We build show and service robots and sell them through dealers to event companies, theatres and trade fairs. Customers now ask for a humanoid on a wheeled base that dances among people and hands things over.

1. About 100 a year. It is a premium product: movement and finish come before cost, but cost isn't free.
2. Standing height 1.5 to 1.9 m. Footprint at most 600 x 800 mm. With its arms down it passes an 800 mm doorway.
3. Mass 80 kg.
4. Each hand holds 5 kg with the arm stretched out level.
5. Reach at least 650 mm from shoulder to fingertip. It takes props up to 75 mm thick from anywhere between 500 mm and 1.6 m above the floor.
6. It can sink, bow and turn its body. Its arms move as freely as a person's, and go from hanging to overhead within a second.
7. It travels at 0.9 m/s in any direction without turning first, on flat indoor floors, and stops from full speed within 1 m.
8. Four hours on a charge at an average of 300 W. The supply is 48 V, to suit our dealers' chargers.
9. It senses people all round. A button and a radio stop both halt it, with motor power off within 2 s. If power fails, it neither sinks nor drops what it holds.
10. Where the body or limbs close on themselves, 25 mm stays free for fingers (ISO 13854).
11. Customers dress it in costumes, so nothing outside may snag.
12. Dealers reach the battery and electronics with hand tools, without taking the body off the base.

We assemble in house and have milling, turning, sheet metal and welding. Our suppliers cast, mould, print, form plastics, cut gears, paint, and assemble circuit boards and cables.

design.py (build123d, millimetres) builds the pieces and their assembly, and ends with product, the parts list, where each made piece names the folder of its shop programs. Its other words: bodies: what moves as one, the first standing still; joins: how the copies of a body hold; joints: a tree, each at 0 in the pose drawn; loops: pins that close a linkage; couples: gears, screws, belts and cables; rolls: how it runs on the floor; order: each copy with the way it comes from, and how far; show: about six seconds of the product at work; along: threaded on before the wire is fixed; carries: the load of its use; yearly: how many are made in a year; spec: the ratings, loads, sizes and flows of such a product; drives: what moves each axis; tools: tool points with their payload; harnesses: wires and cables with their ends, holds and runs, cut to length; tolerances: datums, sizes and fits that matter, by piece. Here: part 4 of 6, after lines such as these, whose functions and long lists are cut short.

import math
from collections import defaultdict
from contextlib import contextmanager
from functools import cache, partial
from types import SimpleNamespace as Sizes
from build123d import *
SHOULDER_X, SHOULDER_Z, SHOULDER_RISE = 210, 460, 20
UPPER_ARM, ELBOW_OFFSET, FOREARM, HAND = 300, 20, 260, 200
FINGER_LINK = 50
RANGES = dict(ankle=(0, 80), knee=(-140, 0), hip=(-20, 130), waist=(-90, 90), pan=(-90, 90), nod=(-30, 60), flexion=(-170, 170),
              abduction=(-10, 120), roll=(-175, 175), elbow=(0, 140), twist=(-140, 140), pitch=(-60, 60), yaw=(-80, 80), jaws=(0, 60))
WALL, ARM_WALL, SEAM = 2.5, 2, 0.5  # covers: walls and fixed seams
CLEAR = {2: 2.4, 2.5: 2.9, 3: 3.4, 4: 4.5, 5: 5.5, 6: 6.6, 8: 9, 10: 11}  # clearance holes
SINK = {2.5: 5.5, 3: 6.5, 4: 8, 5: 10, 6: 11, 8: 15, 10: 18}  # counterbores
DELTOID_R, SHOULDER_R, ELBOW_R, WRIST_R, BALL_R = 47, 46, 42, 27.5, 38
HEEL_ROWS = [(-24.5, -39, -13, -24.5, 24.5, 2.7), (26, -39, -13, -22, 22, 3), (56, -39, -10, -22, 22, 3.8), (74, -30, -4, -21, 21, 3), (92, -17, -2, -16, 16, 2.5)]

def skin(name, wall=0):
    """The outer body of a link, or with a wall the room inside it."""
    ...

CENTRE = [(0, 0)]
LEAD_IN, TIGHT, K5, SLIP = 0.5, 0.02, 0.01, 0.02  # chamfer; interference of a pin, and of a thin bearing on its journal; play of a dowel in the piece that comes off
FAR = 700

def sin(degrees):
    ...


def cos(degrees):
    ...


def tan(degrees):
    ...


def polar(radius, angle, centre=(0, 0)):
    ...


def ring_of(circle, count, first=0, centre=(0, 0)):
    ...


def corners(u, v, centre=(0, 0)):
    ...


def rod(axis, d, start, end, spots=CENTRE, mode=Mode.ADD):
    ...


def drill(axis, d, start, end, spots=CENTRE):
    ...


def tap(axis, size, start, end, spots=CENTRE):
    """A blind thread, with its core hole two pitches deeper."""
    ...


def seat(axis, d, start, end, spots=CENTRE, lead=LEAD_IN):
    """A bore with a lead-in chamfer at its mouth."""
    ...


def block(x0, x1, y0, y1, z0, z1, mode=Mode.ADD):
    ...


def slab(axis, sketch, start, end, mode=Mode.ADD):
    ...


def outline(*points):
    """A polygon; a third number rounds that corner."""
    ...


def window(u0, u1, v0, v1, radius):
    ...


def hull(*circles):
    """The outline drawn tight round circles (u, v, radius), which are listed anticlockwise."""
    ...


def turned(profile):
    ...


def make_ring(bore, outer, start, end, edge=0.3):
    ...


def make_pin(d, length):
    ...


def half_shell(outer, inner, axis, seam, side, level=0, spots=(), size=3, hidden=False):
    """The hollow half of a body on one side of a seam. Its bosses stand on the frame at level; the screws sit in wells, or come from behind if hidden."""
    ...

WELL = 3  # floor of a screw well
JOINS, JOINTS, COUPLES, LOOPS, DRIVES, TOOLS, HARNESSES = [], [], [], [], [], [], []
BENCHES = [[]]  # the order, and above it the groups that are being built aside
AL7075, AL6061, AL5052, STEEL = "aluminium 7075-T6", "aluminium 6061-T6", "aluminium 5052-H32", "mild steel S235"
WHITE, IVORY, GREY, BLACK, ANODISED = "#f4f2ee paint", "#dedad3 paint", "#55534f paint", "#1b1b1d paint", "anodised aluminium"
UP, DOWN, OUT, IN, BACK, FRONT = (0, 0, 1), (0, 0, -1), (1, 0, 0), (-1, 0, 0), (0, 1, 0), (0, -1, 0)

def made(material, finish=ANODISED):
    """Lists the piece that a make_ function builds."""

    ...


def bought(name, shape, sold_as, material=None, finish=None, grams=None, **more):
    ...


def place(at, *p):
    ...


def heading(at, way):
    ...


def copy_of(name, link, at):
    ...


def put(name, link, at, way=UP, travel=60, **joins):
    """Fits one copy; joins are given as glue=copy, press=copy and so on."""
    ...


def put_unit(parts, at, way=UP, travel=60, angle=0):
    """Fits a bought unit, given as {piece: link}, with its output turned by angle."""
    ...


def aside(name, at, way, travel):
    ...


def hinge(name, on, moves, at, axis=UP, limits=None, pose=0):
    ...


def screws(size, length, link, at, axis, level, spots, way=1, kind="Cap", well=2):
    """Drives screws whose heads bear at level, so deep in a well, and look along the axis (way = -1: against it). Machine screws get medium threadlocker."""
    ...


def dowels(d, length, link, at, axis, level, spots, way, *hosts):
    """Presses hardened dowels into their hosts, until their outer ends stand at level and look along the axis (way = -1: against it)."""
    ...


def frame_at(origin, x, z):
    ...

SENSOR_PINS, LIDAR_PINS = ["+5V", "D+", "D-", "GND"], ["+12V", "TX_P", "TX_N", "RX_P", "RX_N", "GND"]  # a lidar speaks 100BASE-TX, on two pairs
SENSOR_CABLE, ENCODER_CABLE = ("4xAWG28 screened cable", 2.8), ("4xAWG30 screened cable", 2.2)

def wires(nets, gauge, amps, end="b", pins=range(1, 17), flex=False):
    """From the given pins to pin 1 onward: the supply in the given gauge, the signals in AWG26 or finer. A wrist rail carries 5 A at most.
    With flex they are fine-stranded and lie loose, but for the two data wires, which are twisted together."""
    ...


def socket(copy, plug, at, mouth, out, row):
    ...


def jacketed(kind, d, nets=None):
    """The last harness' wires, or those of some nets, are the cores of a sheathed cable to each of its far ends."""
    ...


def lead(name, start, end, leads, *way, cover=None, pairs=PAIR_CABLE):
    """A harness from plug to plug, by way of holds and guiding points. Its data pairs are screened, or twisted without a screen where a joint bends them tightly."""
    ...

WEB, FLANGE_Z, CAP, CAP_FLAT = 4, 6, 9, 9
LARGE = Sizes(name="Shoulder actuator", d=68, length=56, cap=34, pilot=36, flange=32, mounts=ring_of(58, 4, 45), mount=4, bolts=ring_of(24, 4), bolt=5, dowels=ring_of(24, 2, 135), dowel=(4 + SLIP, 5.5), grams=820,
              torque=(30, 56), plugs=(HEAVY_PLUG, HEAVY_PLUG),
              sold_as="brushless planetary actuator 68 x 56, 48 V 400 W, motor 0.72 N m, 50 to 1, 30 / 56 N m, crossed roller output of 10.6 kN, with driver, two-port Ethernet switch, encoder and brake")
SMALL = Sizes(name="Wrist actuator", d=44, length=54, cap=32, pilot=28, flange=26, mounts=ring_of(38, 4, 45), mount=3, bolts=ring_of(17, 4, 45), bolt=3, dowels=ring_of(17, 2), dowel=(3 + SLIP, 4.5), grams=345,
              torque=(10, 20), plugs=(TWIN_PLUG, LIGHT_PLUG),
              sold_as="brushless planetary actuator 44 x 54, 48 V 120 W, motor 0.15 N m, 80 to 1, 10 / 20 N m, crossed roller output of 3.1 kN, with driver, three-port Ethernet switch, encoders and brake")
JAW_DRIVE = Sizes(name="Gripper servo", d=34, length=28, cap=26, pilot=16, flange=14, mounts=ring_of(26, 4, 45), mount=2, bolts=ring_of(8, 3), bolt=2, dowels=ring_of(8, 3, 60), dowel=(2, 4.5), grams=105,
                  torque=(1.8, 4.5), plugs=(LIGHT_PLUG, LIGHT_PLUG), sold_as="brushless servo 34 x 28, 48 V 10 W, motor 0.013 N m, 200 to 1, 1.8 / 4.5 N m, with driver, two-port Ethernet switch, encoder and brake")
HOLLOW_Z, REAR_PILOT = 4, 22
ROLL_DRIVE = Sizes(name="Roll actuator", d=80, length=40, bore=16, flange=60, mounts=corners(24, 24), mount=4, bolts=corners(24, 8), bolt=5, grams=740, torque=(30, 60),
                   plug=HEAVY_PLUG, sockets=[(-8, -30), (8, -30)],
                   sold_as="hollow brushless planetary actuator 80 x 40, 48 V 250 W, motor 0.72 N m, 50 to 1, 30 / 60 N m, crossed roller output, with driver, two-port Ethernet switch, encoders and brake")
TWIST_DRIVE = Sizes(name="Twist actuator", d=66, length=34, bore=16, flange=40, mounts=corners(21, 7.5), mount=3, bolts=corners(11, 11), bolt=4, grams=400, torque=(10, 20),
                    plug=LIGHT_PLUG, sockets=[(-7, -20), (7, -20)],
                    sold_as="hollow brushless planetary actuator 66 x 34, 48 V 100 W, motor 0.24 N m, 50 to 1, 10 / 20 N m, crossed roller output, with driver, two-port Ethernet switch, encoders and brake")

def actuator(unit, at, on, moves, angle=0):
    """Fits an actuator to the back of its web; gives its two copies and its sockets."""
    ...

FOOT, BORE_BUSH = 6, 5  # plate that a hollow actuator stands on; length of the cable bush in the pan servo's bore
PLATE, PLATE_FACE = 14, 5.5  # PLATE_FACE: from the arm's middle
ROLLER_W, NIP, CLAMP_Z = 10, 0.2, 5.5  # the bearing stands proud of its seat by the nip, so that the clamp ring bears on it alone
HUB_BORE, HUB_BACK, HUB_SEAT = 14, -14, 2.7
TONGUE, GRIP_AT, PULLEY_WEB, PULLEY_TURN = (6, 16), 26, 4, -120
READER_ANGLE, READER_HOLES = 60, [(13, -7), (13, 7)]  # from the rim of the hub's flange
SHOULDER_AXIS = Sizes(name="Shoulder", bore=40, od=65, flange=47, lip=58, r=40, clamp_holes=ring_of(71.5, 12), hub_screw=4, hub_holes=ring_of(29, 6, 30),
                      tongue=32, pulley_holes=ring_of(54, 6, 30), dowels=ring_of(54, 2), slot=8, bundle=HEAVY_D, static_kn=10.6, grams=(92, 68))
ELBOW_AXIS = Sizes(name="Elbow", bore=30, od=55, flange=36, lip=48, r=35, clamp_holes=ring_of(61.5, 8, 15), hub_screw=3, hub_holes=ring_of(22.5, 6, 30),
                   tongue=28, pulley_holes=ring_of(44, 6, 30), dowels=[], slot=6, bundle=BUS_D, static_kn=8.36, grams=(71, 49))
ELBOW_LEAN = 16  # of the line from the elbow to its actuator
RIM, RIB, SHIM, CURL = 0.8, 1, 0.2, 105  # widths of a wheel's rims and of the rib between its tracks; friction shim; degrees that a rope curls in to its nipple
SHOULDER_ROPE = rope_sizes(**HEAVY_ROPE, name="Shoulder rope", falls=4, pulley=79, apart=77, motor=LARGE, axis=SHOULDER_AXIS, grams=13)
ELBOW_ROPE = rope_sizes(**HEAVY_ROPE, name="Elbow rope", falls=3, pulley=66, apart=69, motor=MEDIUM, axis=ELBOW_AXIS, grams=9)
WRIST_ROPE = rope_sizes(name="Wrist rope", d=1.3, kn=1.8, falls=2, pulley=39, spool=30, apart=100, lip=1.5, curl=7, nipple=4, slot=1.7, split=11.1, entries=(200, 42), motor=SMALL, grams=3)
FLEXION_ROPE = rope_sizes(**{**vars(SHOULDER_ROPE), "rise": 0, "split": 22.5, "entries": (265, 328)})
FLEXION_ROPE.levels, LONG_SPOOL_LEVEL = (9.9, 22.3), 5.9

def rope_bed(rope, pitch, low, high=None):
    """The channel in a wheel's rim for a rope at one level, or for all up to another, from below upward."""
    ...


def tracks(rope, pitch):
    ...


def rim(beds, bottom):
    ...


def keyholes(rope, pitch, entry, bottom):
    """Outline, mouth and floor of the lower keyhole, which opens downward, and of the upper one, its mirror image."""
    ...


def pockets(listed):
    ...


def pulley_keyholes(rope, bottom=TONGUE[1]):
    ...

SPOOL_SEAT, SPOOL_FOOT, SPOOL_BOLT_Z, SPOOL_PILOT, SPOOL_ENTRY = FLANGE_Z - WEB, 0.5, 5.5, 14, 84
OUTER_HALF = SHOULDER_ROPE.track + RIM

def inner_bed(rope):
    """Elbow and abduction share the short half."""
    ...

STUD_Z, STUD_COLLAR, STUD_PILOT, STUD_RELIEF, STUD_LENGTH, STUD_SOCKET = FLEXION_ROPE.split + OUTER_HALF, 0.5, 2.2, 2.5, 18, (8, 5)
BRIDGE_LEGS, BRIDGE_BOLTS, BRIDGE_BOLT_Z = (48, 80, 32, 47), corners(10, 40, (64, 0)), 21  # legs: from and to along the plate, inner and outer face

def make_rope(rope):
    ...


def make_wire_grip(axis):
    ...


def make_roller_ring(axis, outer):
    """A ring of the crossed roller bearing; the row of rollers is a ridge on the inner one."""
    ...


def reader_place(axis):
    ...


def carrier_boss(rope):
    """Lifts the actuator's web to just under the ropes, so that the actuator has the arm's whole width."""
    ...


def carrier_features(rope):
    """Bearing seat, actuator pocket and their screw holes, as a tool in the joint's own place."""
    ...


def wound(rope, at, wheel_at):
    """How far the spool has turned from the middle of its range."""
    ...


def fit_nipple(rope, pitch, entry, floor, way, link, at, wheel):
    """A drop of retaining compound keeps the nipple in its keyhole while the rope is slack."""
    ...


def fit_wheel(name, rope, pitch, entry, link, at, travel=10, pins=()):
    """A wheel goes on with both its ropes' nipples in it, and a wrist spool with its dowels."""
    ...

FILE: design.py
def fit_carrier(joint, rope, at, wheel_at, carrier, other):
    """Bearing, actuator and spool go on the carrying plate."""
    spins, axis = f"{joint} spool", rope.axis
    rings = {f"{axis.name} bearing outer ring": carrier, f"{axis.name} bearing inner ring": other}
    for name, outer, grams in zip(rings, (True, False), axis.grams):
        bought(name, partial(make_roller_ring, axis, outer), f"crossed roller bearing {axis.bore} x {axis.od} x {ROLLER_W}, split outer ring, {axis.static_kn} kN", "bearing steel", "ground steel", grams)
    put_unit(rings, at * Pos(0, 0, NIP - ROLLER_W), UP, 25)
    put(f"{axis.name} clamp ring", carrier, at, UP, 15)
    screws(3, 10, carrier, at, "z", CLAMP_Z - 3, axis.clamp_holes, well=12)
    web, turn, lag = at * Pos(rope.apart, 0, rope.rise), wound(rope, at, wheel_at), rope.entries[1] - SPOOL_ENTRY
    inner, outer = web * Rot(0, 0, turn - lag), web * Pos(0, 0, rope.split - rope.rise) * Rot(0, 0, turn + lag)
    motor = actuator(rope.motor, web * Pos(0, 0, -WEB), carrier, spins, turn - lag)
    with aside(spins, web, UP, 10):
        half = put("Long spool half" if rope is FLEXION_ROPE else "Short spool half", spins, inner)
        dowels(4, 10, spins, inner, "z", SPOOL_SEAT - 5, LARGE.dowels, -1, half)  # 2.3 kN each at the shoulder's peak
        fit_nipple(SHOULDER_ROPE, rope.spool, -SPOOL_ENTRY, inner_bed(rope)[-1][1], -1, spins, inner, half)
    screws(LARGE.bolt, 10, spins, inner, "z", SPOOL_BOLT_Z, LARGE.bolts, well=20)
    put("Friction shim", spins, outer, UP, 10)
    fit_nipple(SHOULDER_ROPE, rope.spool, SPOOL_ENTRY, 0, 1, spins, outer, put("Outer spool half", spins, outer, UP, 10))
    if rope is FLEXION_ROPE:
        put("Spool stud", spins, outer * Pos(0, 0, OUTER_HALF), UP, STUD_LENGTH + 2)
    else:
        screws(10, 16, spins, outer, "z", OUTER_HALF, CENTRE, kind="Button")
    motor.spool = half
    return motor


def wind_ropes(joint, rope, at, carrier, spool, wheel, sense):
    """Lays both ropes, and couples the spool to the joint; sense is the joint's axis along z."""
    spins = f"{joint} spool"
    bought(rope.name, partial(make_rope, rope), f"galvanised drive rope 8 x 7 + 1 x 19, {rope.d} mm, {rope.falls} matched falls of {rope.kn} kN each, pre-stretched", "spring steel", "zinc steel",
           rope.grams, flexible=True)
    ropes = [copy_of(rope.name, carrier, at * Pos(0, 0, level)) for level in rope.levels]
    BENCHES[-1].append({"put": ropes, "in_place": "wound"})
    hinge(spins, carrier, spins, at * Pos(rope.apart, 0, 0), (0, 0, sense))
    for belt in ropes if rope is FLEXION_ROPE else ropes[:1]:  # on the drum both ropes share one bed, each held by its nipples
        COUPLES.append({"follows": spins, "drive": joint, "ratio": rope.pulley / rope.spool, "between": [spool, wheel], "belt": belt})


def close_rope_joint(joint, rope, at, tongue, carrier, other, motor, wheel, sense):
    """The hub clamps the bearing to the tongue; then encoder and ropes."""
    axis, beside = rope.axis, at * reader_place(rope.axis)
    hub = put(f"{axis.name} hub", other, tongue, DOWN, 20)
    screws(axis.hub_screw, 25, other, tongue, "z", HUB_BACK, axis.hub_holes, -1)
    bought(f"{axis.name} encoder ring", partial(make_ring, axis.flange + 0.04, axis.flange + 8, HUB_BACK, HUB_BACK + 3), f"absolute magnetic encoder ring {axis.flange + 8}, bore {axis.flange}",
           "steel", "blackened steel", round(axis.flange / 4))
    put(f"{axis.name} encoder ring", other, tongue, DOWN, 12, glue=hub)
    reader = put("Joint encoder reader", carrier, beside, DOWN, 12)
    screws(2, 6, carrier, beside, "z", -PLATE - 2, READER_HOLES, -1)
    lead(f"{joint.capitalize()} encoder lead", socket(reader, "JST GH 4", beside, (8, 0, -PLATE - 5), DOWN, BACK), motor.encoder, wires(SENSOR_PINS, 28, 0.1),
         place(at, 30, 16, motor.z + rope.rise - WEB))
    jacketed(*ENCODER_CABLE)
    wind_ropes(joint, rope, at, carrier, motor.spool, wheel, sense)


def fit_pulley(rope, link, tongue, frame):
    """Wire grip and pulley go on a tongue. Gives the pulley and the hold."""
    axis = rope.axis
    bought(f"{axis.name} wire grip", partial(make_wire_grip, axis), f"slit rubber cable grommet {axis.slot} x 9, bore {axis.bundle}", "rubber", "black rubber", 0.3)
    grip = put(f"{axis.name} wire grip", link, tongue, UP, 12, glue=frame)
    if axis.dowels:
        dowels(4, 10, link, tongue * Rot(0, 0, PULLEY_TURN), "z", TONGUE[1] + 4, axis.dowels, 1, frame)
    wheel = fit_wheel(f"{axis.name} pulley", rope, rope.pulley, rope.entries[0], link, tongue * Rot(0, 0, PULLEY_TURN))
    screws(4, 12, link, tongue, "z", TONGUE[1] + PULLEY_WEB, axis.pulley_holes, well=12)
    return wheel, {"by": grip, "at": place(tongue, GRIP_AT, 0, sum(TONGUE) / 2), "along": heading(tongue, OUT)}


# ---------------------------------------------------------------- shoulder and upper arm
CHEST_INSIDE = 52  # half the room between the chest plates
FLEXION_X, YOKE_X, YOKE_HALF, YOKE_BOLTS = -177, (-84, -76), (30, 24), corners(7, 17)
ARMPIT_SCREWS, BLADE_SCREWS = [(-80, y) for y in (-14, 14)], [(-80, z) for z in (-7, 9)]  # the front shoulder cap's, from below, and the rear one's, from behind
YOKE_DOWELS, YOKE_DOWEL_DEPTH = ring_of(34, 2), 7.5  # they carry the torque from drum to yoke, 3.3 kN each at peak
SHOULDER_PLATE_SCREWS = [(x, -PLATE / 2) for x in (-20, 38, 98)]
ROLL_Z, TWIST_Z = -137, -68  # rear faces of the hollow actuators
ROLL_FACE, TWIST_FACE = ROLL_Z - ROLL_DRIVE.length - HOLLOW_Z, TWIST_Z - TWIST_DRIVE.length - HOLLOW_Z
DELTOID_SCREWS, BICEPS_SCREWS, ELBOW_SCREWS = [(-28, -116), (28, -116)], [(-24, -200), (24, -200)], [(ELBOW_OFFSET + y, TWIST_Z + FOOT / 2) for y in (-22, 22)]
# The bus is tied well outside each end of the roll and twist bores, and its wires lie loose between: at the ends of the ranges they take 1750 and 1500 degrees a metre.
ROLL_SADDLES, TWIST_SADDLES = [(-4, -17), (-14.5, 0)], [(ELBOW_OFFSET + 4, -51), (0, 17)]
ARM_SEAM, DELTOID_SEAM = 4, 10
SHOULDER_CHEEK, SHOULDER_LIP = 37, -26  # radius of a shoulder cap's cheek, and the end of its lip
SHOULDER_FORK, SHROUD_R, SHROUD_FROM = 45, 44, 44  # half the room between a shoulder cap's cheeks; the yoke's rim, which shuts the slot on top of the arm, and the angle that sets where it begins
ELBOW_SOCKET = Sizes(gap=2, x=(-45, 46), radii=(34, 16), front=(-24, 70), back=(55, 36))  # the upper arm's sides, their rounding, and its front and back as seen from the elbow
ELBOW_VENT = Sizes(x=-9, z=-48, wide=18, high=20, floor=52, thick=2)  # on the back of the forearm's root
FLEXION_JOINT = frame_at((FLEXION_X, 0, 0), DOWN, OUT)
ABDUCTION_JOINT, ABDUCTION_TONGUE = frame_at((0, PLATE_FACE, 0), DOWN, BACK), frame_at((0, PLATE_FACE, 0), IN, BACK)
ELBOW_JOINT = frame_at((PLATE_FACE, -ELBOW_OFFSET, -UPPER_ARM), (0, sin(ELBOW_LEAN), cos(ELBOW_LEAN)), OUT)
ELBOW_TONGUE = frame_at((PLATE_FACE, 0, 0), DOWN, OUT)
DRUM_END, DRUM_FOOT, DRUM_BED = YOKE_X[0] - FLEXION_X, TONGUE[0], rope_bed(FLEXION_ROPE, FLEXION_ROPE.pulley, *FLEXION_ROPE.levels)
DRUM_PROFILE = [(SHOULDER_AXIS.bore / 2, NIP, 0.3), (SHOULDER_AXIS.flange / 2, NIP, 0.3), (SHOULDER_AXIS.flange / 2, DRUM_FOOT), *rim([DRUM_BED], DRUM_FOOT), (23, DRUM_BED[-1][1] + RIM),
                (23, DRUM_END, LEAD_IN), (10.98, DRUM_END), (10.98, DRUM_END + 3, LEAD_IN), (8, DRUM_END + 3, 1), (8, HUB_SEAT), (SHOULDER_AXIS.bore / 2, HUB_SEAT)]


@made(AL7075)
def make_shoulder_plate():
    with BuildPart() as plate:
        slab("z", window(-SHOULDER_AXIS.r - 1, FLEXION_ROPE.apart + 39, -CHEST_INSIDE, CHEST_INSIDE, 8), -PLATE, 0)
        add(carrier_features(FLEXION_ROPE), mode=Mode.SUBTRACT)
        drill("z", 5, 0, -PLATE, BRIDGE_BOLTS)
        for side in (1, -1):
            tap("y", 4, side * CHEST_INSIDE, side * (CHEST_INSIDE - 10), SHOULDER_PLATE_SCREWS)
    return plate.part


def drum_keyholes():
    """The rope that starts low on the spool climbs, and ends high on the drum."""
    return keyholes(FLEXION_ROPE, FLEXION_ROPE.pulley, -FLEXION_ROPE.entries[0], DRUM_FOOT)


@made(AL7075, "hard anodised aluminium")
def make_shoulder_drum():
    with BuildPart() as drum:
        turned(DRUM_PROFILE)
        tap("z", SHOULDER_AXIS.hub_screw, HUB_SEAT, HUB_SEAT + 10, SHOULDER_AXIS.hub_holes)
        tap("z", 5, DRUM_END, DRUM_END - 14, [(z, y) for y, z in YOKE_BOLTS])
        drill("z", 5 - TIGHT, DRUM_END, DRUM_END - YOKE_DOWEL_DEPTH, [(z, y) for y, z in YOKE_DOWELS])
        pockets(drum_keyholes())
    return drum.part


def tongue_features(along, axis, slot_end):
    """The boss on a tongue, with the hub's seat, both screw circles and the slot for the wires."""
    swap = (lambda spots: [(v, u) for u, v in spots]) if along == "x" else list
    face, inner, outer = (PLATE_FACE + level for level in (NIP, *TONGUE))
    slab(along, hull((0, 0, axis.slot / 2), (*slot_end, axis.slot / 2)), inner, outer, Mode.SUBTRACT)
    rod(along, axis.flange, face, inner)
    seat(along, axis.bore, face, PLATE_FACE + HUB_SEAT, lead=0.3)
    drill(along, HUB_BORE, face, outer)
    drill(along, axis.hub_screw, face, outer, swap(axis.hub_holes))
    drill(along, 4, inner, outer, swap(axis.pulley_holes))


@made(AL7075, WHITE)
def make_shoulder_yoke():
    wide, high = YOKE_HALF
    with BuildPart() as yoke:
        block(*YOKE_X, -wide, wide, -high, high)
        with BuildSketch(mode=Mode.PRIVATE) as tongue:
            Circle(SHROUD_R)
            add(outline(polar(SHOULDER_AXIS.tongue, SHROUD_FROM - 45), polar(60, SHROUD_FROM + 4), (0, 80), (-60, 40), (-60, 0)), mode=Mode.INTERSECT)
            add(hull((0, 0, SHOULDER_AXIS.tongue), (YOKE_X[1], high, 0), (YOKE_X[1], -high, 0)))
            for corner in (polar(SHROUD_R, 140), polar(SHOULDER_AXIS.tongue, SHROUD_FROM - 25)):
                fillet(tongue.vertices().sort_by_distance((*corner, 0))[0], 7)
        slab("y", tongue.sketch, PLATE_FACE + TONGUE[0], PLATE_FACE + TONGUE[1])
        tongue_features("y", SHOULDER_AXIS, (-64, 0))
        seat("x", 22, *YOKE_X)
        drill("x", CLEAR[5], *YOKE_X, YOKE_BOLTS)
        drill("x", 5 + SLIP, *YOKE_X, YOKE_DOWELS)
        drill("y", 4 - TIGHT, 0, FAR, [place(ABDUCTION_TONGUE * Rot(0, 0, PULLEY_TURN), *spot, 0)[::2] for spot in SHOULDER_AXIS.dowels])
        tap("z", 3, -high, 6 - high, ARMPIT_SCREWS)
        for side in (1, -1):  # one yoke serves both arms
            tap("y", 3, side * wide, side * (wide - 6), BLADE_SCREWS)
    return yoke.part


@made(AL7075)
def make_upper_arm_frame():
    foot, motor, plugs = ROLL_Z + FOOT, -SHOULDER_ROPE.apart, ROLL_DRIVE.sockets[0][1]
    with BuildPart() as frame:
        rod("z", ROLL_DRIVE.d + 2, ROLL_Z, foot)
        block(-35, 35, -FAR, 30, ROLL_Z, foot, Mode.INTERSECT)
        slab("y", hull((0, 0, SHOULDER_AXIS.r), (0, motor, 41), (-35, foot, 0), (35, foot, 0), (0, motor, 41)), PLATE_FACE - PLATE, PLATE_FACE)
        add(ABDUCTION_JOINT * carrier_boss(SHOULDER_ROPE))
        add(ABDUCTION_JOINT * carrier_features(SHOULDER_ROPE), mode=Mode.SUBTRACT)
        slab("y", window(-16, 16, foot, foot + 15.5, 5), -FAR, FAR, Mode.SUBTRACT)  # the wires turn into the bore here
        seat("z", REAR_PILOT, ROLL_Z, foot)
        slab("z", window(-17, 17, plugs - 5.5, plugs + 5.5, 3.5), ROLL_Z, foot, Mode.SUBTRACT)
        drill("z", CLEAR[4], ROLL_Z, foot, ROLL_DRIVE.mounts)
        drill("z", 3, ROLL_Z, foot, ROLL_SADDLES[:1])
        drill("y", 3, -FAR, FAR, DELTOID_SCREWS)
    return frame.part


@made(AL7075)
def make_elbow_frame():
    top, under, half = ROLL_FACE + 2, ROLL_FACE - 5, 33
    axis = (-ELBOW_OFFSET, -UPPER_ARM)
    motor = polar(ELBOW_ROPE.apart, 90 - ELBOW_LEAN, axis)
    with BuildPart() as frame:
        slab("z", window(-half, half, -half, half, 24), under, top)
        block(PLATE_FACE - PLATE, PLATE_FACE, -half, 0, under - 20, under)
        slab("x", hull((*axis, ELBOW_AXIS.r), (*motor, ELBOW_AXIS.r), (half, under, 0), (-30, under, 0)), PLATE_FACE - PLATE, PLATE_FACE)
        add(ELBOW_JOINT * carrier_boss(ELBOW_ROPE))
        add(ELBOW_JOINT * carrier_features(ELBOW_ROPE), mode=Mode.SUBTRACT)
        slab("x", window(-13, 13, under - 15, under, 5), -FAR, FAR, Mode.SUBTRACT)
        seat("z", ROLL_DRIVE.flange, top, ROLL_FACE)
        drill("z", ROLL_DRIVE.bore, top, under)
        drill("z", CLEAR[5], top, under, ROLL_DRIVE.bolts)
        drill("z", 3, top, under, ROLL_SADDLES[1:])
        drill("x", 3, -FAR, FAR, BICEPS_SCREWS)
    return frame.part


ELBOW_FOOT = 27


@made(AL7075, WHITE)
def make_elbow_link():
    foot, y, half = TWIST_Z + FOOT, ELBOW_OFFSET, ELBOW_FOOT
    with BuildPart() as link:
        slab("z", window(-half - 1, half + 1, y - half, y + half, 4), TWIST_Z, foot)
        with BuildSketch(mode=Mode.PRIVATE) as tongue:
            add(hull((0, 0, ELBOW_AXIS.tongue), (y - half, foot, 0), (y + half, foot, 0)))
            Circle(ELBOW_AXIS.r - 0.5)  # shuts the slot in the upper arm
            fillet([v for v in tongue.vertices() if foot + 1 < v.Y < -1], 7)
        slab("x", tongue.sketch, PLATE_FACE + TONGUE[0], PLATE_FACE + TONGUE[1])
        tongue_features("x", ELBOW_AXIS, (0, -54))
        drill("x", 3, 0, FAR, TWIST_SADDLES[:1])
        seat("z", REAR_PILOT, TWIST_Z, foot, [(0, y)])
        slab("z", window(-25.5, -14.5, y - 14, y + 14, 3.5), TWIST_Z, foot, Mode.SUBTRACT)
        drill("z", CLEAR[3], TWIST_Z, foot, [(v, y + u) for u, v in TWIST_DRIVE.mounts])
        for side in (1, -1):
            tap("x", 3, side * (half + 1), side * (half - 5), ELBOW_SCREWS)
    return link.part


def arm_way(grow):
    """What the upper arm sweeps as it is lifted sideways."""
    return hull((0, 0, DELTOID_R + grow), *[(*polar(160, limit - SHOULDER_RISE - 90), DELTOID_R + grow) for limit in RANGES["abduction"]])


def shoulder_cap(hand, front):
    """Half of a closed fork, whose cheeks lie over the top of the arm. The seam runs from the upper front edge to the lower rear one."""
    under, side = -YOKE_HALF[1], -hand if front else hand
    with BuildPart() as way:
        slab("y", arm_way(1.2), -SHOULDER_FORK, SHOULDER_FORK)  # a wedge stays open in the armpit, for the hanging arm
        fillet([e for e in way.edges() if abs(e.center().Y) > 1], 5)
    outer, inner = (skin("shoulder", wall) if hand > 0 else skin("shoulder", wall).mirror(Plane.XZ) for wall in (0, ARM_WALL))
    with BuildSketch() as rim:  # blunts the lip on top and the cheek's edge
        armpit = [(-76, -36), (-30, -40, 40)] if front else [(-69, -26), (-22, -SHOULDER_CHEEK, 30)]
        add(outline(*armpit, (0, -SHOULDER_CHEEK), (0, SHOULDER_CHEEK), (SHOULDER_LIP, SHOULDER_CHEEK, 3), (SHOULDER_LIP - 4, 60), (60, 60), (60, -60), (-84, -60)))
        Circle(SHOULDER_CHEEK, mode=Mode.SUBTRACT)
    with BuildPart() as room:
        add(inner)
        block(SHOULDER_LIP - 5, FAR, -FAR, FAR, 0, FAR, Mode.SUBTRACT)
        slab("y", arm_way(1.2 + ARM_WALL), -FAR, FAR, Mode.SUBTRACT)
        if front:
            slab("z", window(YOKE_X[0] - 2, 0, -20, 20, 4), under, -FAR, Mode.SUBTRACT)
        block(YOKE_X[0] - 1, YOKE_X[1] + 3, -YOKE_HALF[0] - 0.5, YOKE_HALF[0] + 0.5, under, -under + 0.5)
        slab("y", hull((0, 0, SHOULDER_AXIS.tongue + 2), (YOKE_X[1], 1 - under, 0), (YOKE_X[1], under - 1, 0)), *((-1, 39) if side < 0 else (-39, TONGUE_SLOT[1])))  # the yoke's way
    with BuildPart() as cap:
        add(half_shell(outer, room.part, "y", -side * 60, side, side * YOKE_HALF[0], () if front else BLADE_SCREWS))
        slab("x", Rot(0, 0, 45 * hand) * outline(*corners(100, 100, (-side * (100 - SEAM / 2), 0))), -FAR, FAR, Mode.SUBTRACT)
        add(way.part, mode=Mode.SUBTRACT)
        slab("y", rim.sketch, -FAR, FAR, Mode.SUBTRACT)
        if front:
            drill("z", CLEAR[3], under + 1, under - WELL, ARMPIT_SCREWS)
            for x, y in ARMPIT_SCREWS:
                slab("z", window(x - 3.5, -50, y - 3.5, y + 3.5, 3.2), under - WELL, -FAR, Mode.SUBTRACT)
    return cap.part


@made("PA12", WHITE)
def make_left_front_shoulder_cap():
    return shoulder_cap(1, front=True)


@made("PA12", GREY)
def make_left_rear_shoulder_cap():
    return shoulder_cap(1, front=False)


@made("PA12", WHITE)
def make_right_front_shoulder_cap():
    return shoulder_cap(-1, front=True)


@made("PA12", GREY)
def make_right_rear_shoulder_cap():
    return shoulder_cap(-1, front=False)


TONGUE_SLOT = (PLATE_FACE + TONGUE[0] - 1.5, PLATE_FACE + TONGUE[1] + 1.5)


@made("PA12", WHITE)
def make_deltoid_motor_shell():
    return half_shell(skin("deltoid"), skin("deltoid", ARM_WALL), "y", DELTOID_SEAM, -1, PLATE_FACE - PLATE, DELTOID_SCREWS)


@made("PA12", WHITE)
def make_deltoid_rope_shell():
    low, high = (180 + SHOULDER_RISE - limit for limit in RANGES["abduction"])
    with BuildPart() as shell:
        add(half_shell(skin("deltoid"), skin("deltoid", ARM_WALL), "y", DELTOID_SEAM, 1, PLATE_FACE, DELTOID_SCREWS))
        slab("y", hull((0, 0, SHOULDER_AXIS.tongue + 2.5), *[(*polar(90, angle), YOKE_HALF[1] + 1) for angle in (high, (low + high) / 2, low)]), 0, TONGUE_SLOT[1], Mode.SUBTRACT)
    return shell.part


@made("PA12", WHITE)
def make_biceps_motor_shell():
    return half_shell(skin("biceps"), skin("biceps", ARM_WALL), "x", ARM_SEAM, -1, PLATE_FACE - PLATE, BICEPS_SCREWS)


@made("PA12", WHITE)
def make_biceps_rope_shell():
    axis = (-ELBOW_OFFSET, -UPPER_ARM)
    with BuildPart() as shell:
        add(half_shell(skin("biceps"), skin("biceps", ARM_WALL), "x", ARM_SEAM, 1, PLATE_FACE, BICEPS_SCREWS))
        slab("x", outline(axis, polar(56, 108, axis), *[polar(90, angle, axis) for angle in (140, 200, 270, 342)]), 0, TONGUE_SLOT[1], Mode.SUBTRACT)
    return shell.part


def elbow_way(grow):
    """What the upper arm's round end sweeps as the elbow bends."""
    socket, bend = ELBOW_SOCKET, RANGES["elbow"][1]
    radius, (y, z) = ELBOW_R + socket.gap + grow, socket.front
    reach = [(2 * (socket.back[0] - ELBOW_R), 2 * socket.back[1]), place(Rot(0, 0, bend), 1.5 * (y + ELBOW_R), 1.5 * z, 0)[:2]]
    with BuildPart() as way:
        slab("x", hull((0, 0, radius), *[(*spot, radius) for spot in reach]), socket.x[0] - grow, socket.x[1] + grow)
        for end, rounding in zip((0, -1), socket.radii):
            fillet(way.faces().sort_by(Axis.X)[end].edges(), rounding + grow)
    return way.part


def vent_outline(grow, x=ELBOW_VENT.x, z=ELBOW_VENT.z):
    return window(x - ELBOW_VENT.wide / 2 - grow, x + ELBOW_VENT.wide / 2 + grow, z - ELBOW_VENT.high / 2 - grow, z + ELBOW_VENT.high / 2 + grow, 3 + grow)


def make_vent_filter():
    with BuildPart() as pad:
        slab("z", vent_outline(0, 0, 0), 0, ELBOW_VENT.thick)
    return pad.part


bought("Vent filter", make_vent_filter, "self-adhesive foam dust filter 18 x 20 x 2", "rubber", "black rubber", 0.1)


def elbow_shell(side):
    """Half of a closed socket round the upper arm's end."""
    rim = outline((60, -8), (-29, -8), (-42, -29), (-60, -29), (-60, 60), (60, 60))  # blunts the socket's edge
    with BuildPart() as room:
        add(skin("elbow", ARM_WALL))
        slab("y", Pos(1.2, -ARM_WALL) * rim, -FAR, FAR, Mode.SUBTRACT)
        slab("y", vent_outline(2.2), ELBOW_VENT.floor - 1.5, FAR, Mode.SUBTRACT)
        add(elbow_way(ARM_WALL), mode=Mode.SUBTRACT)
        slab("x", hull((0, 0, ELBOW_AXIS.tongue + 2.5), (ELBOW_OFFSET - ELBOW_FOOT - 2.5, TWIST_Z + FOOT, 0), (ELBOW_OFFSET + ELBOW_FOOT + 1, TWIST_Z + FOOT, 0)), 0, TONGUE_SLOT[1])  # the link's way
    with BuildPart() as shell:
        add(half_shell(skin("elbow"), room.part, "x", ARM_SEAM, side, side * (ELBOW_FOOT + 1), ELBOW_SCREWS))
        add(elbow_way(0), mode=Mode.SUBTRACT)
        slab("y", rim, -FAR, FAR, Mode.SUBTRACT)
        slab("y", vent_outline(0.3), ELBOW_VENT.floor, FAR, Mode.SUBTRACT)
        slab("y", vent_outline(-2), ELBOW_VENT.floor - 3, FAR, Mode.SUBTRACT)
    return shell.part


@made("PA12", WHITE)
def make_elbow_motor_shell():
    return elbow_shell(-1)


@made("PA12", WHITE)
def make_elbow_rope_shell():
    return elbow_shell(1)


# ---------------------------------------------------------------- forearm and wrist
FORK = (26.5, 32.5)  # inner and outer face of a forearm cheek
FOREARM_HUB_END, CHEEK_SCREWS = TWIST_FACE - 13, [(y, TWIST_FACE - 8) for y in (-14, 0, 14)]
CHEEK_DOWELS = [(y, CHEEK_SCREWS[0][1]) for y in (-7, 7)]  # tight in hub and cheek; they carry the forearm's bending moment, 1.6 kN each at the elbow's peak
PITCH_MOTOR_Z, TAKE_UP = WRIST_ROPE.apart - FOREARM, 1.5  # the pitch actuator slides so far each way in its slots, to tighten the ropes
JACK_X, JACK_TIP, JACK_LUG = FORK[0] - 4.5, PITCH_MOTOR_Z - SMALL.d / 2, (2, 10)  # a screw in a lug pushes it there and bears the ropes' pull
PITCH_SETTING = Sizes(torque=(SMALL.torque[0], 16))  # its driver limits the peak to what ropes and trunnion bearing are sized for
PLUG_WAY = 6  # the encoder cheek is open so far beyond the pitch actuator, each way, for its plugs
FOREARM_SCREWS, LEAD_OUT_Z = [(0, -128), (0, -218)], -196
CUFF_SEAM = Sizes(z=-232, wide=1, deep=0.6)  # the seam across each side of the wrist is a groove
TRUNNION, WRIST_BEARING, WRIST_FLOAT = 17, (26, 5), 0.2  # the encoder cheek's seat is deeper by the float
TRUNNION_FIT = TRUNNION + K5  # for a ball bearing 6803, whose outer ring slides into an H7 seat
TRUNNION_BOLTS, TRUNNION_DOWELS, DOWEL_DEPTH = ring_of(11, 3), ring_of(11, 3, 60), 6.5  # the dowels carry the torque, 1.2 kN each at peak
WRIST_READER_HOLES, WRIST_CAP_SCREWS = [(-16.5, 0), (16.5, 0)], ring_of(52, 2, 50)
GIMBAL_R, GIMBAL_X, GIMBAL_Y, YAW_FACE = 28, 26, (-10, 20), 22
YAW_BOSS, YAW_BOSS_Y = 2 * HEEL_ROWS[0][4], YAW_FACE + WEB  # a boss as round as the hand's heel carries the yaw actuator
PALM_DOWELS, PALM_BOLT_Y = [(v, u) for u, v in SMALL.dowels], YAW_FACE + FLANGE_Z + WEB
WRIST_SEAT = FLANGE_Z + 2  # the trunnion's end, from the cheek's inner face
WRIST_SPOOL_FOOT, WRIST_PULLEY_FOOT, WRIST_PULLEY_WEB = 4.5, 6.5, 11.5
WRIST_SPOOL_PROFILE = [(0, FLANGE_Z), (SMALL.flange / 2, FLANGE_Z), (SMALL.flange / 2, WRIST_SPOOL_FOOT, 0.3), *rim(tracks(WRIST_ROPE, WRIST_ROPE.spool), WRIST_SPOOL_FOOT), (0, WRIST_ROPE.top)]
WRIST_PULLEY_PROFILE = [(0, WRIST_SEAT), (TRUNNION / 2 + 0.035, WRIST_SEAT), (TRUNNION / 2 + 0.035, WRIST_PULLEY_FOOT, 0.3), *rim(tracks(WRIST_ROPE, WRIST_ROPE.pulley), WRIST_PULLEY_FOOT),
                        (9, WRIST_ROPE.top, 0.3), (9, WRIST_PULLEY_WEB), (0, WRIST_PULLEY_WEB)]


@made(AL7075)
def make_forearm_hub():
    with BuildPart() as hub:
        slab("z", window(-FORK[0], FORK[0], -23, 23, 6), FOREARM_HUB_END, TWIST_FACE + 2)
        seat("z", TWIST_DRIVE.flange, TWIST_FACE + 2, TWIST_FACE)
        seat("z", TWIST_DRIVE.bore, FOREARM_HUB_END, TWIST_FACE, lead=1)
        drill("z", CLEAR[4], TWIST_FACE, FOREARM_HUB_END, TWIST_DRIVE.bolts)
        drill("z", SINK[4], TWIST_FACE - 5, FOREARM_HUB_END, TWIST_DRIVE.bolts)
        tap("z", 3, FOREARM_HUB_END, FOREARM_HUB_END + 6, TWIST_SADDLES[1:])
        for side in (1, -1):
            tap("x", 4, side * FORK[0], side * (FORK[0] - 7.5), CHEEK_SCREWS)
            drill("x", 4 - TIGHT, side * FORK[0], side * (FORK[0] - 7.5), CHEEK_DOWELS)
    return hub.part


def forearm_cheek(seat_depth):
    motor, wrist = (0, PITCH_MOTOR_Z), (0, -FOREARM)
    with BuildPart() as cheek:
        slab("x", hull((*wrist, 21), (*motor, 27), (*CHEEK_SCREWS[-1], 6), (*CHEEK_SCREWS[0], 6), (*motor, 27)), *FORK)
        seat("x", WRIST_BEARING[0] + 0.02, FORK[0], FORK[0] + seat_depth, [wrist])
        drill("x", WRIST_BEARING[0] - 3, *FORK, [wrist])
        drill("x", CLEAR[4], *FORK, CHEEK_SCREWS)
        drill("x", 4 - TIGHT, *FORK, CHEEK_DOWELS)
        drill("x", 3, *FORK, FOREARM_SCREWS)
    return cheek.part


@made(AL7075)
def make_forearm_rope_cheek():
    motor, lug = (0, PITCH_MOTOR_Z), [JACK_TIP - level for level in JACK_LUG]
    with BuildPart() as cheek:
        add(forearm_cheek(WRIST_BEARING[1]))
        for d, floor, spots in ((SMALL.pilot, FORK[0], [motor]), (45, FORK[0] + WEB, [motor]), (CLEAR[3], FORK[0], [(y, z + PITCH_MOTOR_Z) for y, z in SMALL.mounts])):
            for y, z in spots:
                slab("x", hull((y, z - TAKE_UP, d / 2), (y, z + TAKE_UP, d / 2)), floor, FORK[1], Mode.SUBTRACT)
        slab("x", window(-7, 7, *lug, 2), JACK_X - 4.5, FORK[0])
        drill("z", 4, *lug, [(JACK_X, 0)])
    return cheek.part


@made(AL7075)
def make_forearm_encoder_cheek():
    with BuildPart() as cheek:
        add(forearm_cheek(WRIST_BEARING[1] + WRIST_FLOAT))
        slab("x", hull((0, PITCH_MOTOR_Z - PLUG_WAY, 18), (0, PITCH_MOTOR_Z + PLUG_WAY, 18)), *FORK, Mode.SUBTRACT)
        slab("x", window(-14, 14, -209, -189, 7), *FORK, Mode.SUBTRACT)
        drill("x", 2, *FORK, [(y, -FOREARM) for y, _ in WRIST_READER_HOLES])
    return cheek.part


@made(AL7075, WHITE)
def make_wrist_gimbal():
    with BuildPart() as gimbal:
        slab("y", window(-GIMBAL_X, GIMBAL_X, -GIMBAL_R, GIMBAL_R, 17), *GIMBAL_Y)
        rod("y", YAW_BOSS, GIMBAL_Y[1], YAW_BOSS_Y)
        chamfer(gimbal.faces().sort_by(Axis.Y)[-1].edges(), LEAD_IN)
        rod("x", TRUNNION + 2.5, -FORK[0], FORK[0])
        rod("x", TRUNNION_FIT, -FORK[0] - WRIST_BEARING[1], FORK[0] + WRIST_SEAT)
        chamfer([e for e in gimbal.edges() if abs(e.center().X) > FORK[0] + 4.5], 0.3)
        drill("y", SMALL.d + 1, GIMBAL_Y[0], YAW_FACE)
        seat("y", SMALL.pilot, YAW_FACE, YAW_BOSS_Y)
        drill("y", CLEAR[3], YAW_FACE, YAW_BOSS_Y, SMALL.mounts)
        tap("x", 3, FORK[0] + WRIST_SEAT, FORK[0] + 0.5, [(v, u) for u, v in TRUNNION_BOLTS])
        drill("x", 3 - TIGHT, FORK[0] + WRIST_SEAT, 0, [(v, u) for u, v in TRUNNION_DOWELS])
        tap("y", 2, GIMBAL_Y[0], GIMBAL_Y[0] + 5, WRIST_CAP_SCREWS)
        drill("x", 6.1, -FAR, 3 - FORK[0] - WRIST_BEARING[1])  # encoder magnet
    return gimbal.part


@made("PA12", WHITE)
def make_wrist_cap():
    """Makes an egg of the gimbal: it fills the forearm's throat, and reaches to the palm."""
    front = YAW_FACE - SMALL.length - 3.5
    with BuildPart() as room:
        add(skin("wrist", ARM_WALL))
        rod("y", 8, GIMBAL_Y[0], -FAR, WRIST_CAP_SCREWS, Mode.SUBTRACT)
        rod("y", SMALL.d + 1, 0, YAW_FACE - SMALL.length + CAP)
    with BuildPart() as cap:
        add(skin("wrist"))
        add(room.part, mode=Mode.SUBTRACT)
        slab("y", window(-GIMBAL_X - 6, GIMBAL_X + 6, -GIMBAL_R - 0.3, GIMBAL_R + 0.3, 16), GIMBAL_Y[0], FAR, Mode.SUBTRACT)
        drill("y", CLEAR[2], 0, -FAR, WRIST_CAP_SCREWS)
        drill("y", 4.6, GIMBAL_Y[0] - 2, -FAR, WRIST_CAP_SCREWS)
        slab("z", window(-6, 6, -FAR, front + 14, 3), 13, FAR, Mode.SUBTRACT)  # the lead's way
    return cap.part


def wrist_spool_keyholes():
    return keyholes(WRIST_ROPE, WRIST_ROPE.spool, -WRIST_ROPE.entries[1], WRIST_SPOOL_FOOT)


@made(AL7075, "hard anodised aluminium")
def make_wrist_spool():
    with BuildPart() as spool:
        turned(WRIST_SPOOL_PROFILE)
        drill("z", CLEAR[3], 0, FAR, SMALL.bolts)
        drill("z", SINK[3], 9, FAR, SMALL.bolts)
        drill("z", 3 - TIGHT, 0, FAR, SMALL.dowels)
        pockets(wrist_spool_keyholes())
    return spool.part


@made(AL7075, "hard anodised aluminium")
def make_wrist_pulley():
    with BuildPart() as wheel:
        turned(WRIST_PULLEY_PROFILE)
        drill("z", CLEAR[3], 0, FAR, TRUNNION_BOLTS)
        drill("z", 3 + SLIP, 0, FAR, TRUNNION_DOWELS)
        pockets(pulley_keyholes(WRIST_ROPE, WRIST_PULLEY_FOOT))
    return wheel.part


def make_wrist_reader():
    with BuildPart() as reader:
        slab("z", hull((-16.5, 0, 3.5), (0, 0, 14), (16.5, 0, 3.5), (0, 0, 14)), 0, 2)
        slab("z", window(-13, 13, -12, 12, 3), 0, 6)
        drill("z", CLEAR[2], 0, 2, WRIST_READER_HOLES)
    return reader.part


GROMMET_Y, GROMMET_D = (31, 41), 9


def throat(grow):
    """The room between the forearm's cheeks, for the wrist and the heel of the hand."""
    radius = BALL_R + 3 + grow
    return hull((0, -FOREARM, radius), (-60, -FOREARM - 40, radius), (*polar(60, -90 - RANGES["pitch"][0], (0, -FOREARM)), radius))

def forearm_shell(side):
    with BuildPart() as seam:
        block(side * (FORK[0] + 3), side * FAR, -FAR, FAR, CUFF_SEAM.z, CUFF_SEAM.z + CUFF_SEAM.wide)
        add(skin("forearm", CUFF_SEAM.deep), mode=Mode.SUBTRACT)
    with BuildPart() as room:
        add(skin("forearm", ARM_WALL))
        slab("x", throat(ARM_WALL), -FORK[0] - 0.5 - ARM_WALL, FORK[0] + 0.5 + ARM_WALL, Mode.SUBTRACT)
        slab("x", hull((0, -FOREARM, 21.5), (0, PITCH_MOTOR_Z, 27.5)), -FORK[1], FORK[1])  # the cheeks' way
    with BuildPart() as shell:
        add(half_shell(skin("forearm"), room.part, "x", 0, side, side * FORK[1], FOREARM_SCREWS))
        add(seam.part, mode=Mode.SUBTRACT)
        slab("x", throat(0), -FORK[0] - 0.5, FORK[0] + 0.5, Mode.SUBTRACT)
        drill("y", GROMMET_D + 0.05, 0, FAR, [(0, LEAD_OUT_Z)])
    return shell.part


@made("PA12", WHITE)
def make_forearm_encoder_shell():
    return forearm_shell(-1)


@made("PA12", WHITE)
def make_forearm_rope_shell():
    return forearm_shell(1)


bought("Wrist bearing outer ring", partial(make_ring, 20.1, WRIST_BEARING[0], 0, WRIST_BEARING[1]), "BEARING 6803")
bought("Wrist bearing inner ring", partial(make_ring, TRUNNION, 19.9, 0, WRIST_BEARING[1], 0.1), "BEARING 6803")
bought("Trunnion dowel", partial(make_pin, 3, 10), "hardened dowel pin 3 x 10, m6", "bearing steel", "ground steel")
bought("Encoder magnet", partial(make_pin, 6, 3), "diametrically magnetised disc magnet 6 x 3, for on-axis encoders", "neodymium", "nickel", 0.6)
bought("Wrist encoder", make_wrist_reader, "absolute magnetic on-axis encoder, 17 bit, 5 V, RS485", "PA6", "black plastic", 5)
bought("Forearm grommet", partial(make_ring, 4.6, GROMMET_D, *GROMMET_Y, 1), "rubber cable sleeve 9 x 10, bore 4.6", "rubber", "black rubber", 0.6)

# ---------------------------------------------------------------- gripper
# z runs from the wrist to the fingertips, and the jaws open along x.
MODULE, GEAR_TEETH, PINION_TEETH, GEAR_FACE, BACKLASH = 1, 30, 18, 6, 0.08  # case-hardened teeth: 110 MPa at the root at rated torque, 280 at peak
CRANK_PIVOT, LINK_PIVOT = (MODULE * GEAR_TEETH / 2, 92), (4.5, 112)
PINION_ANGLE = 240  # seen from the left gear
PINION_AT = polar(MODULE * (GEAR_TEETH + PINION_TEETH) / 2, PINION_ANGLE, CRANK_PIVOT)
KNUCKLE = (LINK_PIVOT[0] - CRANK_PIVOT[0], LINK_PIVOT[1] - CRANK_PIVOT[1])
PIVOTS = [(side * x, z) for side in (1, -1) for x, z in (CRANK_PIVOT, LINK_PIVOT)]
LINK_HALF, FINGER_HALF, PIN, BUSH, GEAR_HUB, GEAR_PIN, PINION_DOWEL = 6, 9, 3, 4.5, 7, 9, 2
GEAR_PIN_SPOT = polar(GEAR_PIN, -90 / GEAR_TEETH)
GEAR_HUB_PROFILE = [(0, GEAR_FACE), (GEAR_HUB / 2 + 0.015, GEAR_FACE), (GEAR_HUB / 2 + 0.015, GEAR_FACE + 2 * LINK_HALF, 0.3), (0, GEAR_FACE + 2 * LINK_HALF)]
FINGER_TIP, PAD_FROM, PAD_THICK = HAND - CRANK_PIVOT[1] - FINGER_LINK, 28, 2
PALM_ARM, PALM_FOOT, PALM_CHEEK, PALM_HALF, ARM_HALF = (29, 34), (51.5, 58.5), (12.5, 17.5), 21, 15.5
SERVO_PLATE, SERVO_CHEEK, SERVO_FACE, SERVO_WEB_Z = (-11.5, 5.5), -6.5, 0, 84  # the servo lies sunk in it, across the plane of the links
PALM_R = 50.5  # from the yaw axis: the palm clears the forearm's cheeks
FOOT_SCREWS = [(-17.5, 55), (17.5, 55)]
PALM_SCREWS = {-1: [(-14.5, 100), (14.5, 100)], 1: [(-8, 101), (8, 101)]}
HAND_CAMERA_SCREWS, HAND_CAMERA = [(0, 94), (0, 104)], Sizes(half=9, back=-24, z=(89.5, 117.5), lens=-18, plug=111)


def gear_outline(teeth):
    """Involute teeth of 20 degrees; one stands on +x."""
    pitch = MODULE * teeth / 2
    base, root, tip = pitch * cos(20), pitch - 1.25 * MODULE, pitch + MODULE

    def flank(radius):
        pressure = math.acos(min(base / radius, 1))
        return math.degrees((math.pi * MODULE / 2 - BACKLASH) / (2 * pitch) + tan(20) - math.radians(20) - math.tan(pressure) + pressure)

    radii = [root, pitch - 0.6 * MODULE, pitch - 0.2 * MODULE, pitch + 0.2 * MODULE, pitch + 0.6 * MODULE, tip]
    return outline(*[polar(r, 360 * k / teeth + side * flank(r)) for k in range(teeth) for side in (-1, 1) for r in radii[::-side]])


@made("case-hardening steel 16MnCr5", "blackened steel")
def make_finger_gear():
    with BuildPart() as gear:
        slab("z", gear_outline(GEAR_TEETH), 0, GEAR_FACE)
        turned(GEAR_HUB_PROFILE)
        drill("z", BUSH, 0, FAR)
        drill("z", 2, 0, GEAR_FACE, [GEAR_PIN_SPOT])
    return gear.part


@made("case-hardening steel 16MnCr5", "blackened steel")
def make_finger_pinion():
    with BuildPart() as pinion:
        slab("z", gear_outline(PINION_TEETH), 0, GEAR_FACE)
        drill("z", CLEAR[2], 0, GEAR_FACE, JAW_DRIVE.bolts)
        drill("z", PINION_DOWEL, 0, GEAR_FACE, JAW_DRIVE.dowels)
    return pinion.part


@made(AL7075, "black anodised aluminium")
def make_finger_crank():
    with BuildPart() as crank:
        slab("z", hull((0, 0, 6.5), (FINGER_LINK, 0, 5), (30, 5, 5)), -LINK_HALF, LINK_HALF)
        for d, x in ((GEAR_HUB, 0), (2, GEAR_PIN), (BUSH, FINGER_LINK)):
            drill("z", d, -LINK_HALF, LINK_HALF, [(x, 0)])
    return crank.part


@made(AL7075, "black anodised aluminium")
def make_finger_link():
    with BuildPart() as link:
        slab("z", hull((0, 0, 4.2), (FINGER_LINK, 0, 4.2)), -LINK_HALF, LINK_HALF)
        drill("z", BUSH, -LINK_HALF, LINK_HALF, [(0, 0), (FINGER_LINK, 0)])
    return link.part


@made(AL7075, "black anodised aluminium")
def make_finger():
    face = PAD_THICK + 0.2 - CRANK_PIVOT[0]
    with BuildPart() as finger:
        slab("z", outline((8, -7, 7), (8, 20, 30), (-2, FINGER_TIP, 7), (face, FINGER_TIP, 1), (face, PAD_FROM - 1, 3.5), (-14.6, PAD_FROM - 4, 3), (-14.6, 16, 5), (-5, -7, 5)), -FINGER_HALF, FINGER_HALF)
        slab("x", outline((-FAR, -FINGER_HALF), (FINGER_TIP, -FINGER_HALF, 6), (FINGER_TIP, FINGER_HALF, 6), (-FAR, FINGER_HALF)), -FAR, FAR, Mode.INTERSECT)
        slab("x", window(-20, PAD_FROM - 0.5, -LINK_HALF - 0.2, LINK_HALF + 0.2, 2.8), -FAR, FAR, Mode.SUBTRACT)
        drill("z", PIN - TIGHT, -FINGER_HALF, FINGER_HALF, [(0, 0), KNUCKLE])
    return finger.part


@made("rubber NBR", "black rubber")
def make_finger_pad():
    with BuildPart() as pad:
        slab("z", window(PAD_FROM + 1, FINGER_TIP - 1, -FINGER_HALF, FINGER_HALF, 5), 0, PAD_THICK)
    return pad.part


def palm_outline(waist):
    """Round the pivots, and as wide as asked at the servo."""
    half = [(PALM_HALF, PALM_FOOT[0], 0), (waist - 4, SERVO_WEB_Z - 6, 4), (*PALM_SCREWS[-1][1], 4.5), (*LINK_PIVOT, 5)]
    return hull(*half, *[(-x, z, r) for x, z, r in half[::-1]])


@made(AL7075)
def make_palm_frame():
    face = YAW_FACE + FLANGE_Z
    with BuildPart() as palm:
        slab("y", hull((0, 0, ARM_HALF), (ARM_HALF, PALM_FOOT[1], 0), (-ARM_HALF, PALM_FOOT[1], 0)), *PALM_ARM)
        rod("y", 2 * ARM_HALF, face - 1.5, PALM_ARM[0])
        block(-ARM_HALF, ARM_HALF, PALM_CHEEK[1], PALM_ARM[0], *PALM_FOOT)
        block(-PALM_HALF, PALM_HALF, SERVO_PLATE[1], PALM_CHEEK[0], *PALM_FOOT)
        slab("y", palm_outline(PALM_HALF + 1), *PALM_CHEEK)
        seat("y", SMALL.flange, face - 1.5, face, lead=0.3)
        drill("y", 25, PALM_BOLT_Y, PALM_ARM[1])
        drill("y", CLEAR[3], face, PALM_ARM[1], SMALL.bolts)
        drill("y", 3 - TIGHT, face, PALM_ARM[1], PALM_DOWELS)
        drill("y", PIN - TIGHT, *PALM_CHEEK, PIVOTS)
        drill("y", 3, *PALM_CHEEK, PALM_SCREWS[1])
        drill("y", 14, *PALM_CHEEK, [PINION_AT])  # the pinion's screws
        drill("y", 3, SERVO_PLATE[1], PALM_CHEEK[1], FOOT_SCREWS)
    return palm.part


@made(AL7075)
def make_servo_plate():
    mounts = ring_of(26, 4, 45, PINION_AT)
    with BuildPart() as plate:
        slab("y", palm_outline(25), *SERVO_PLATE)
        block(-FAR, FAR, SERVO_CHEEK, FAR, SERVO_WEB_Z, FAR, Mode.SUBTRACT)
        drill("y", JAW_DRIVE.d + 0.6, SERVO_PLATE[0], SERVO_FACE, [PINION_AT])
        seat("y", JAW_DRIVE.pilot, SERVO_FACE, SERVO_PLATE[1], [PINION_AT])
        drill("y", CLEAR[2], SERVO_FACE, SERVO_PLATE[1], mounts)
        drill("y", 4.4, SERVO_FACE + 2, SERVO_PLATE[1], mounts)
        drill("y", PIN + 0.03, *SERVO_PLATE, PIVOTS)
        drill("y", CLEAR[3], *SERVO_PLATE, FOOT_SCREWS)
        drill("y", 3, *SERVO_PLATE, PALM_SCREWS[-1])
        drill("y", 2, *SERVO_PLATE, HAND_CAMERA_SCREWS)
    return plate.part


def make_hand_camera():
    size = HAND_CAMERA
    with BuildPart() as camera:
        block(-size.half, size.half, SERVO_PLATE[0], size.back, *size.z)
        rod("z", 9, size.z[1], size.z[1] + 2, [(0, size.lens)])
        drill("y", CLEAR[2], 0, size.back, HAND_CAMERA_SCREWS)
        drill("y", 4.6, SERVO_PLATE[0] - 2.5, size.back, HAND_CAMERA_SCREWS)
    return camera.part


def palm_cover(side):
    """Half of the V-shaped palm. The back one runs on as a round heel, over the frame's arm and the yaw flange."""
    with BuildPart() as outer:
        add(skin("palm"))
        if side > 0:
            add(skin("heel"))
    with BuildPart() as room:
        add(skin("palm", ARM_WALL))
        if side > 0:
            add(skin("heel", ARM_WALL))
    with BuildPart() as cover:
        add(half_shell(outer.part, room.part, "y", 0.5, side, PALM_CHEEK[1] if side > 0 else SERVO_PLATE[0], PALM_SCREWS[side]))
        with BuildSketch(mode=Mode.PRIVATE) as wrist:
            Circle(PALM_R)
            add(outline(*corners(FAR, PALM_R, (0, 6 - PALM_R))), mode=Mode.SUBTRACT)
        slab("y", wrist.sketch, -FAR, PALM_ARM[0] - 1, Mode.SUBTRACT)
        drill("y", 2 * FORK[0], -FAR, YAW_BOSS_Y + 2.5)
        block(-FAR, FAR, -LINK_HALF - 0.7, LINK_HALF + 0.7, CRANK_PIVOT[1] - 1, FAR, Mode.SUBTRACT)  # the links' way
        if side < 0:
            drill("z", 10, HAND_CAMERA.z[1] - 1, FAR, [(0, HAND_CAMERA.lens)])
            for way in (1, -1):  # plugs
                slab("x", window(-FAR, SERVO_FACE - JAW_DRIVE.length + CAP, PINION_AT[1] - 9.5, PINION_AT[1] + 9.5, 2), way * 19, way * FAR, Mode.SUBTRACT)
                slab("x", window(HAND_CAMERA.lens - 4.5, HAND_CAMERA.lens + 4.5, HAND_CAMERA.plug - 4.5, HAND_CAMERA.plug + 4.5, 2), way * HAND_CAMERA.half, way * FAR, Mode.SUBTRACT)
    return cover.part


@made("PA12", IVORY)
def make_palm_servo_cover():
    return palm_cover(-1)


@made("PA12", IVORY)
def make_palm_back_cover():
    return palm_cover(1)


bought("Pivot pin", partial(make_pin, PIN, 28), "hardened dowel pin 3 x 28, m6", "bearing steel", "ground steel")
bought("Knuckle pin", partial(make_pin, PIN, 2 * FINGER_HALF), "ISO2338 3x18")
bought("Gear pin", partial(make_pin, 2.08, 10), "coiled spring pin 2 x 10, heavy duty, 1.7 kN in shear", "spring steel", "blackened steel")
bought("Finger bush", partial(make_ring, PIN + 0.04, BUSH, 0, LINK_HALF, 0.15), "polymer plain bush 3 x 4.5 x 6", "PA6", "dark grey plastic", 0.1)
bought("Hand camera", make_hand_camera, "depth camera module 18 x 13 x 30, 48 V 2 W, single-pair Ethernet", "aluminium", "black plastic", 18)
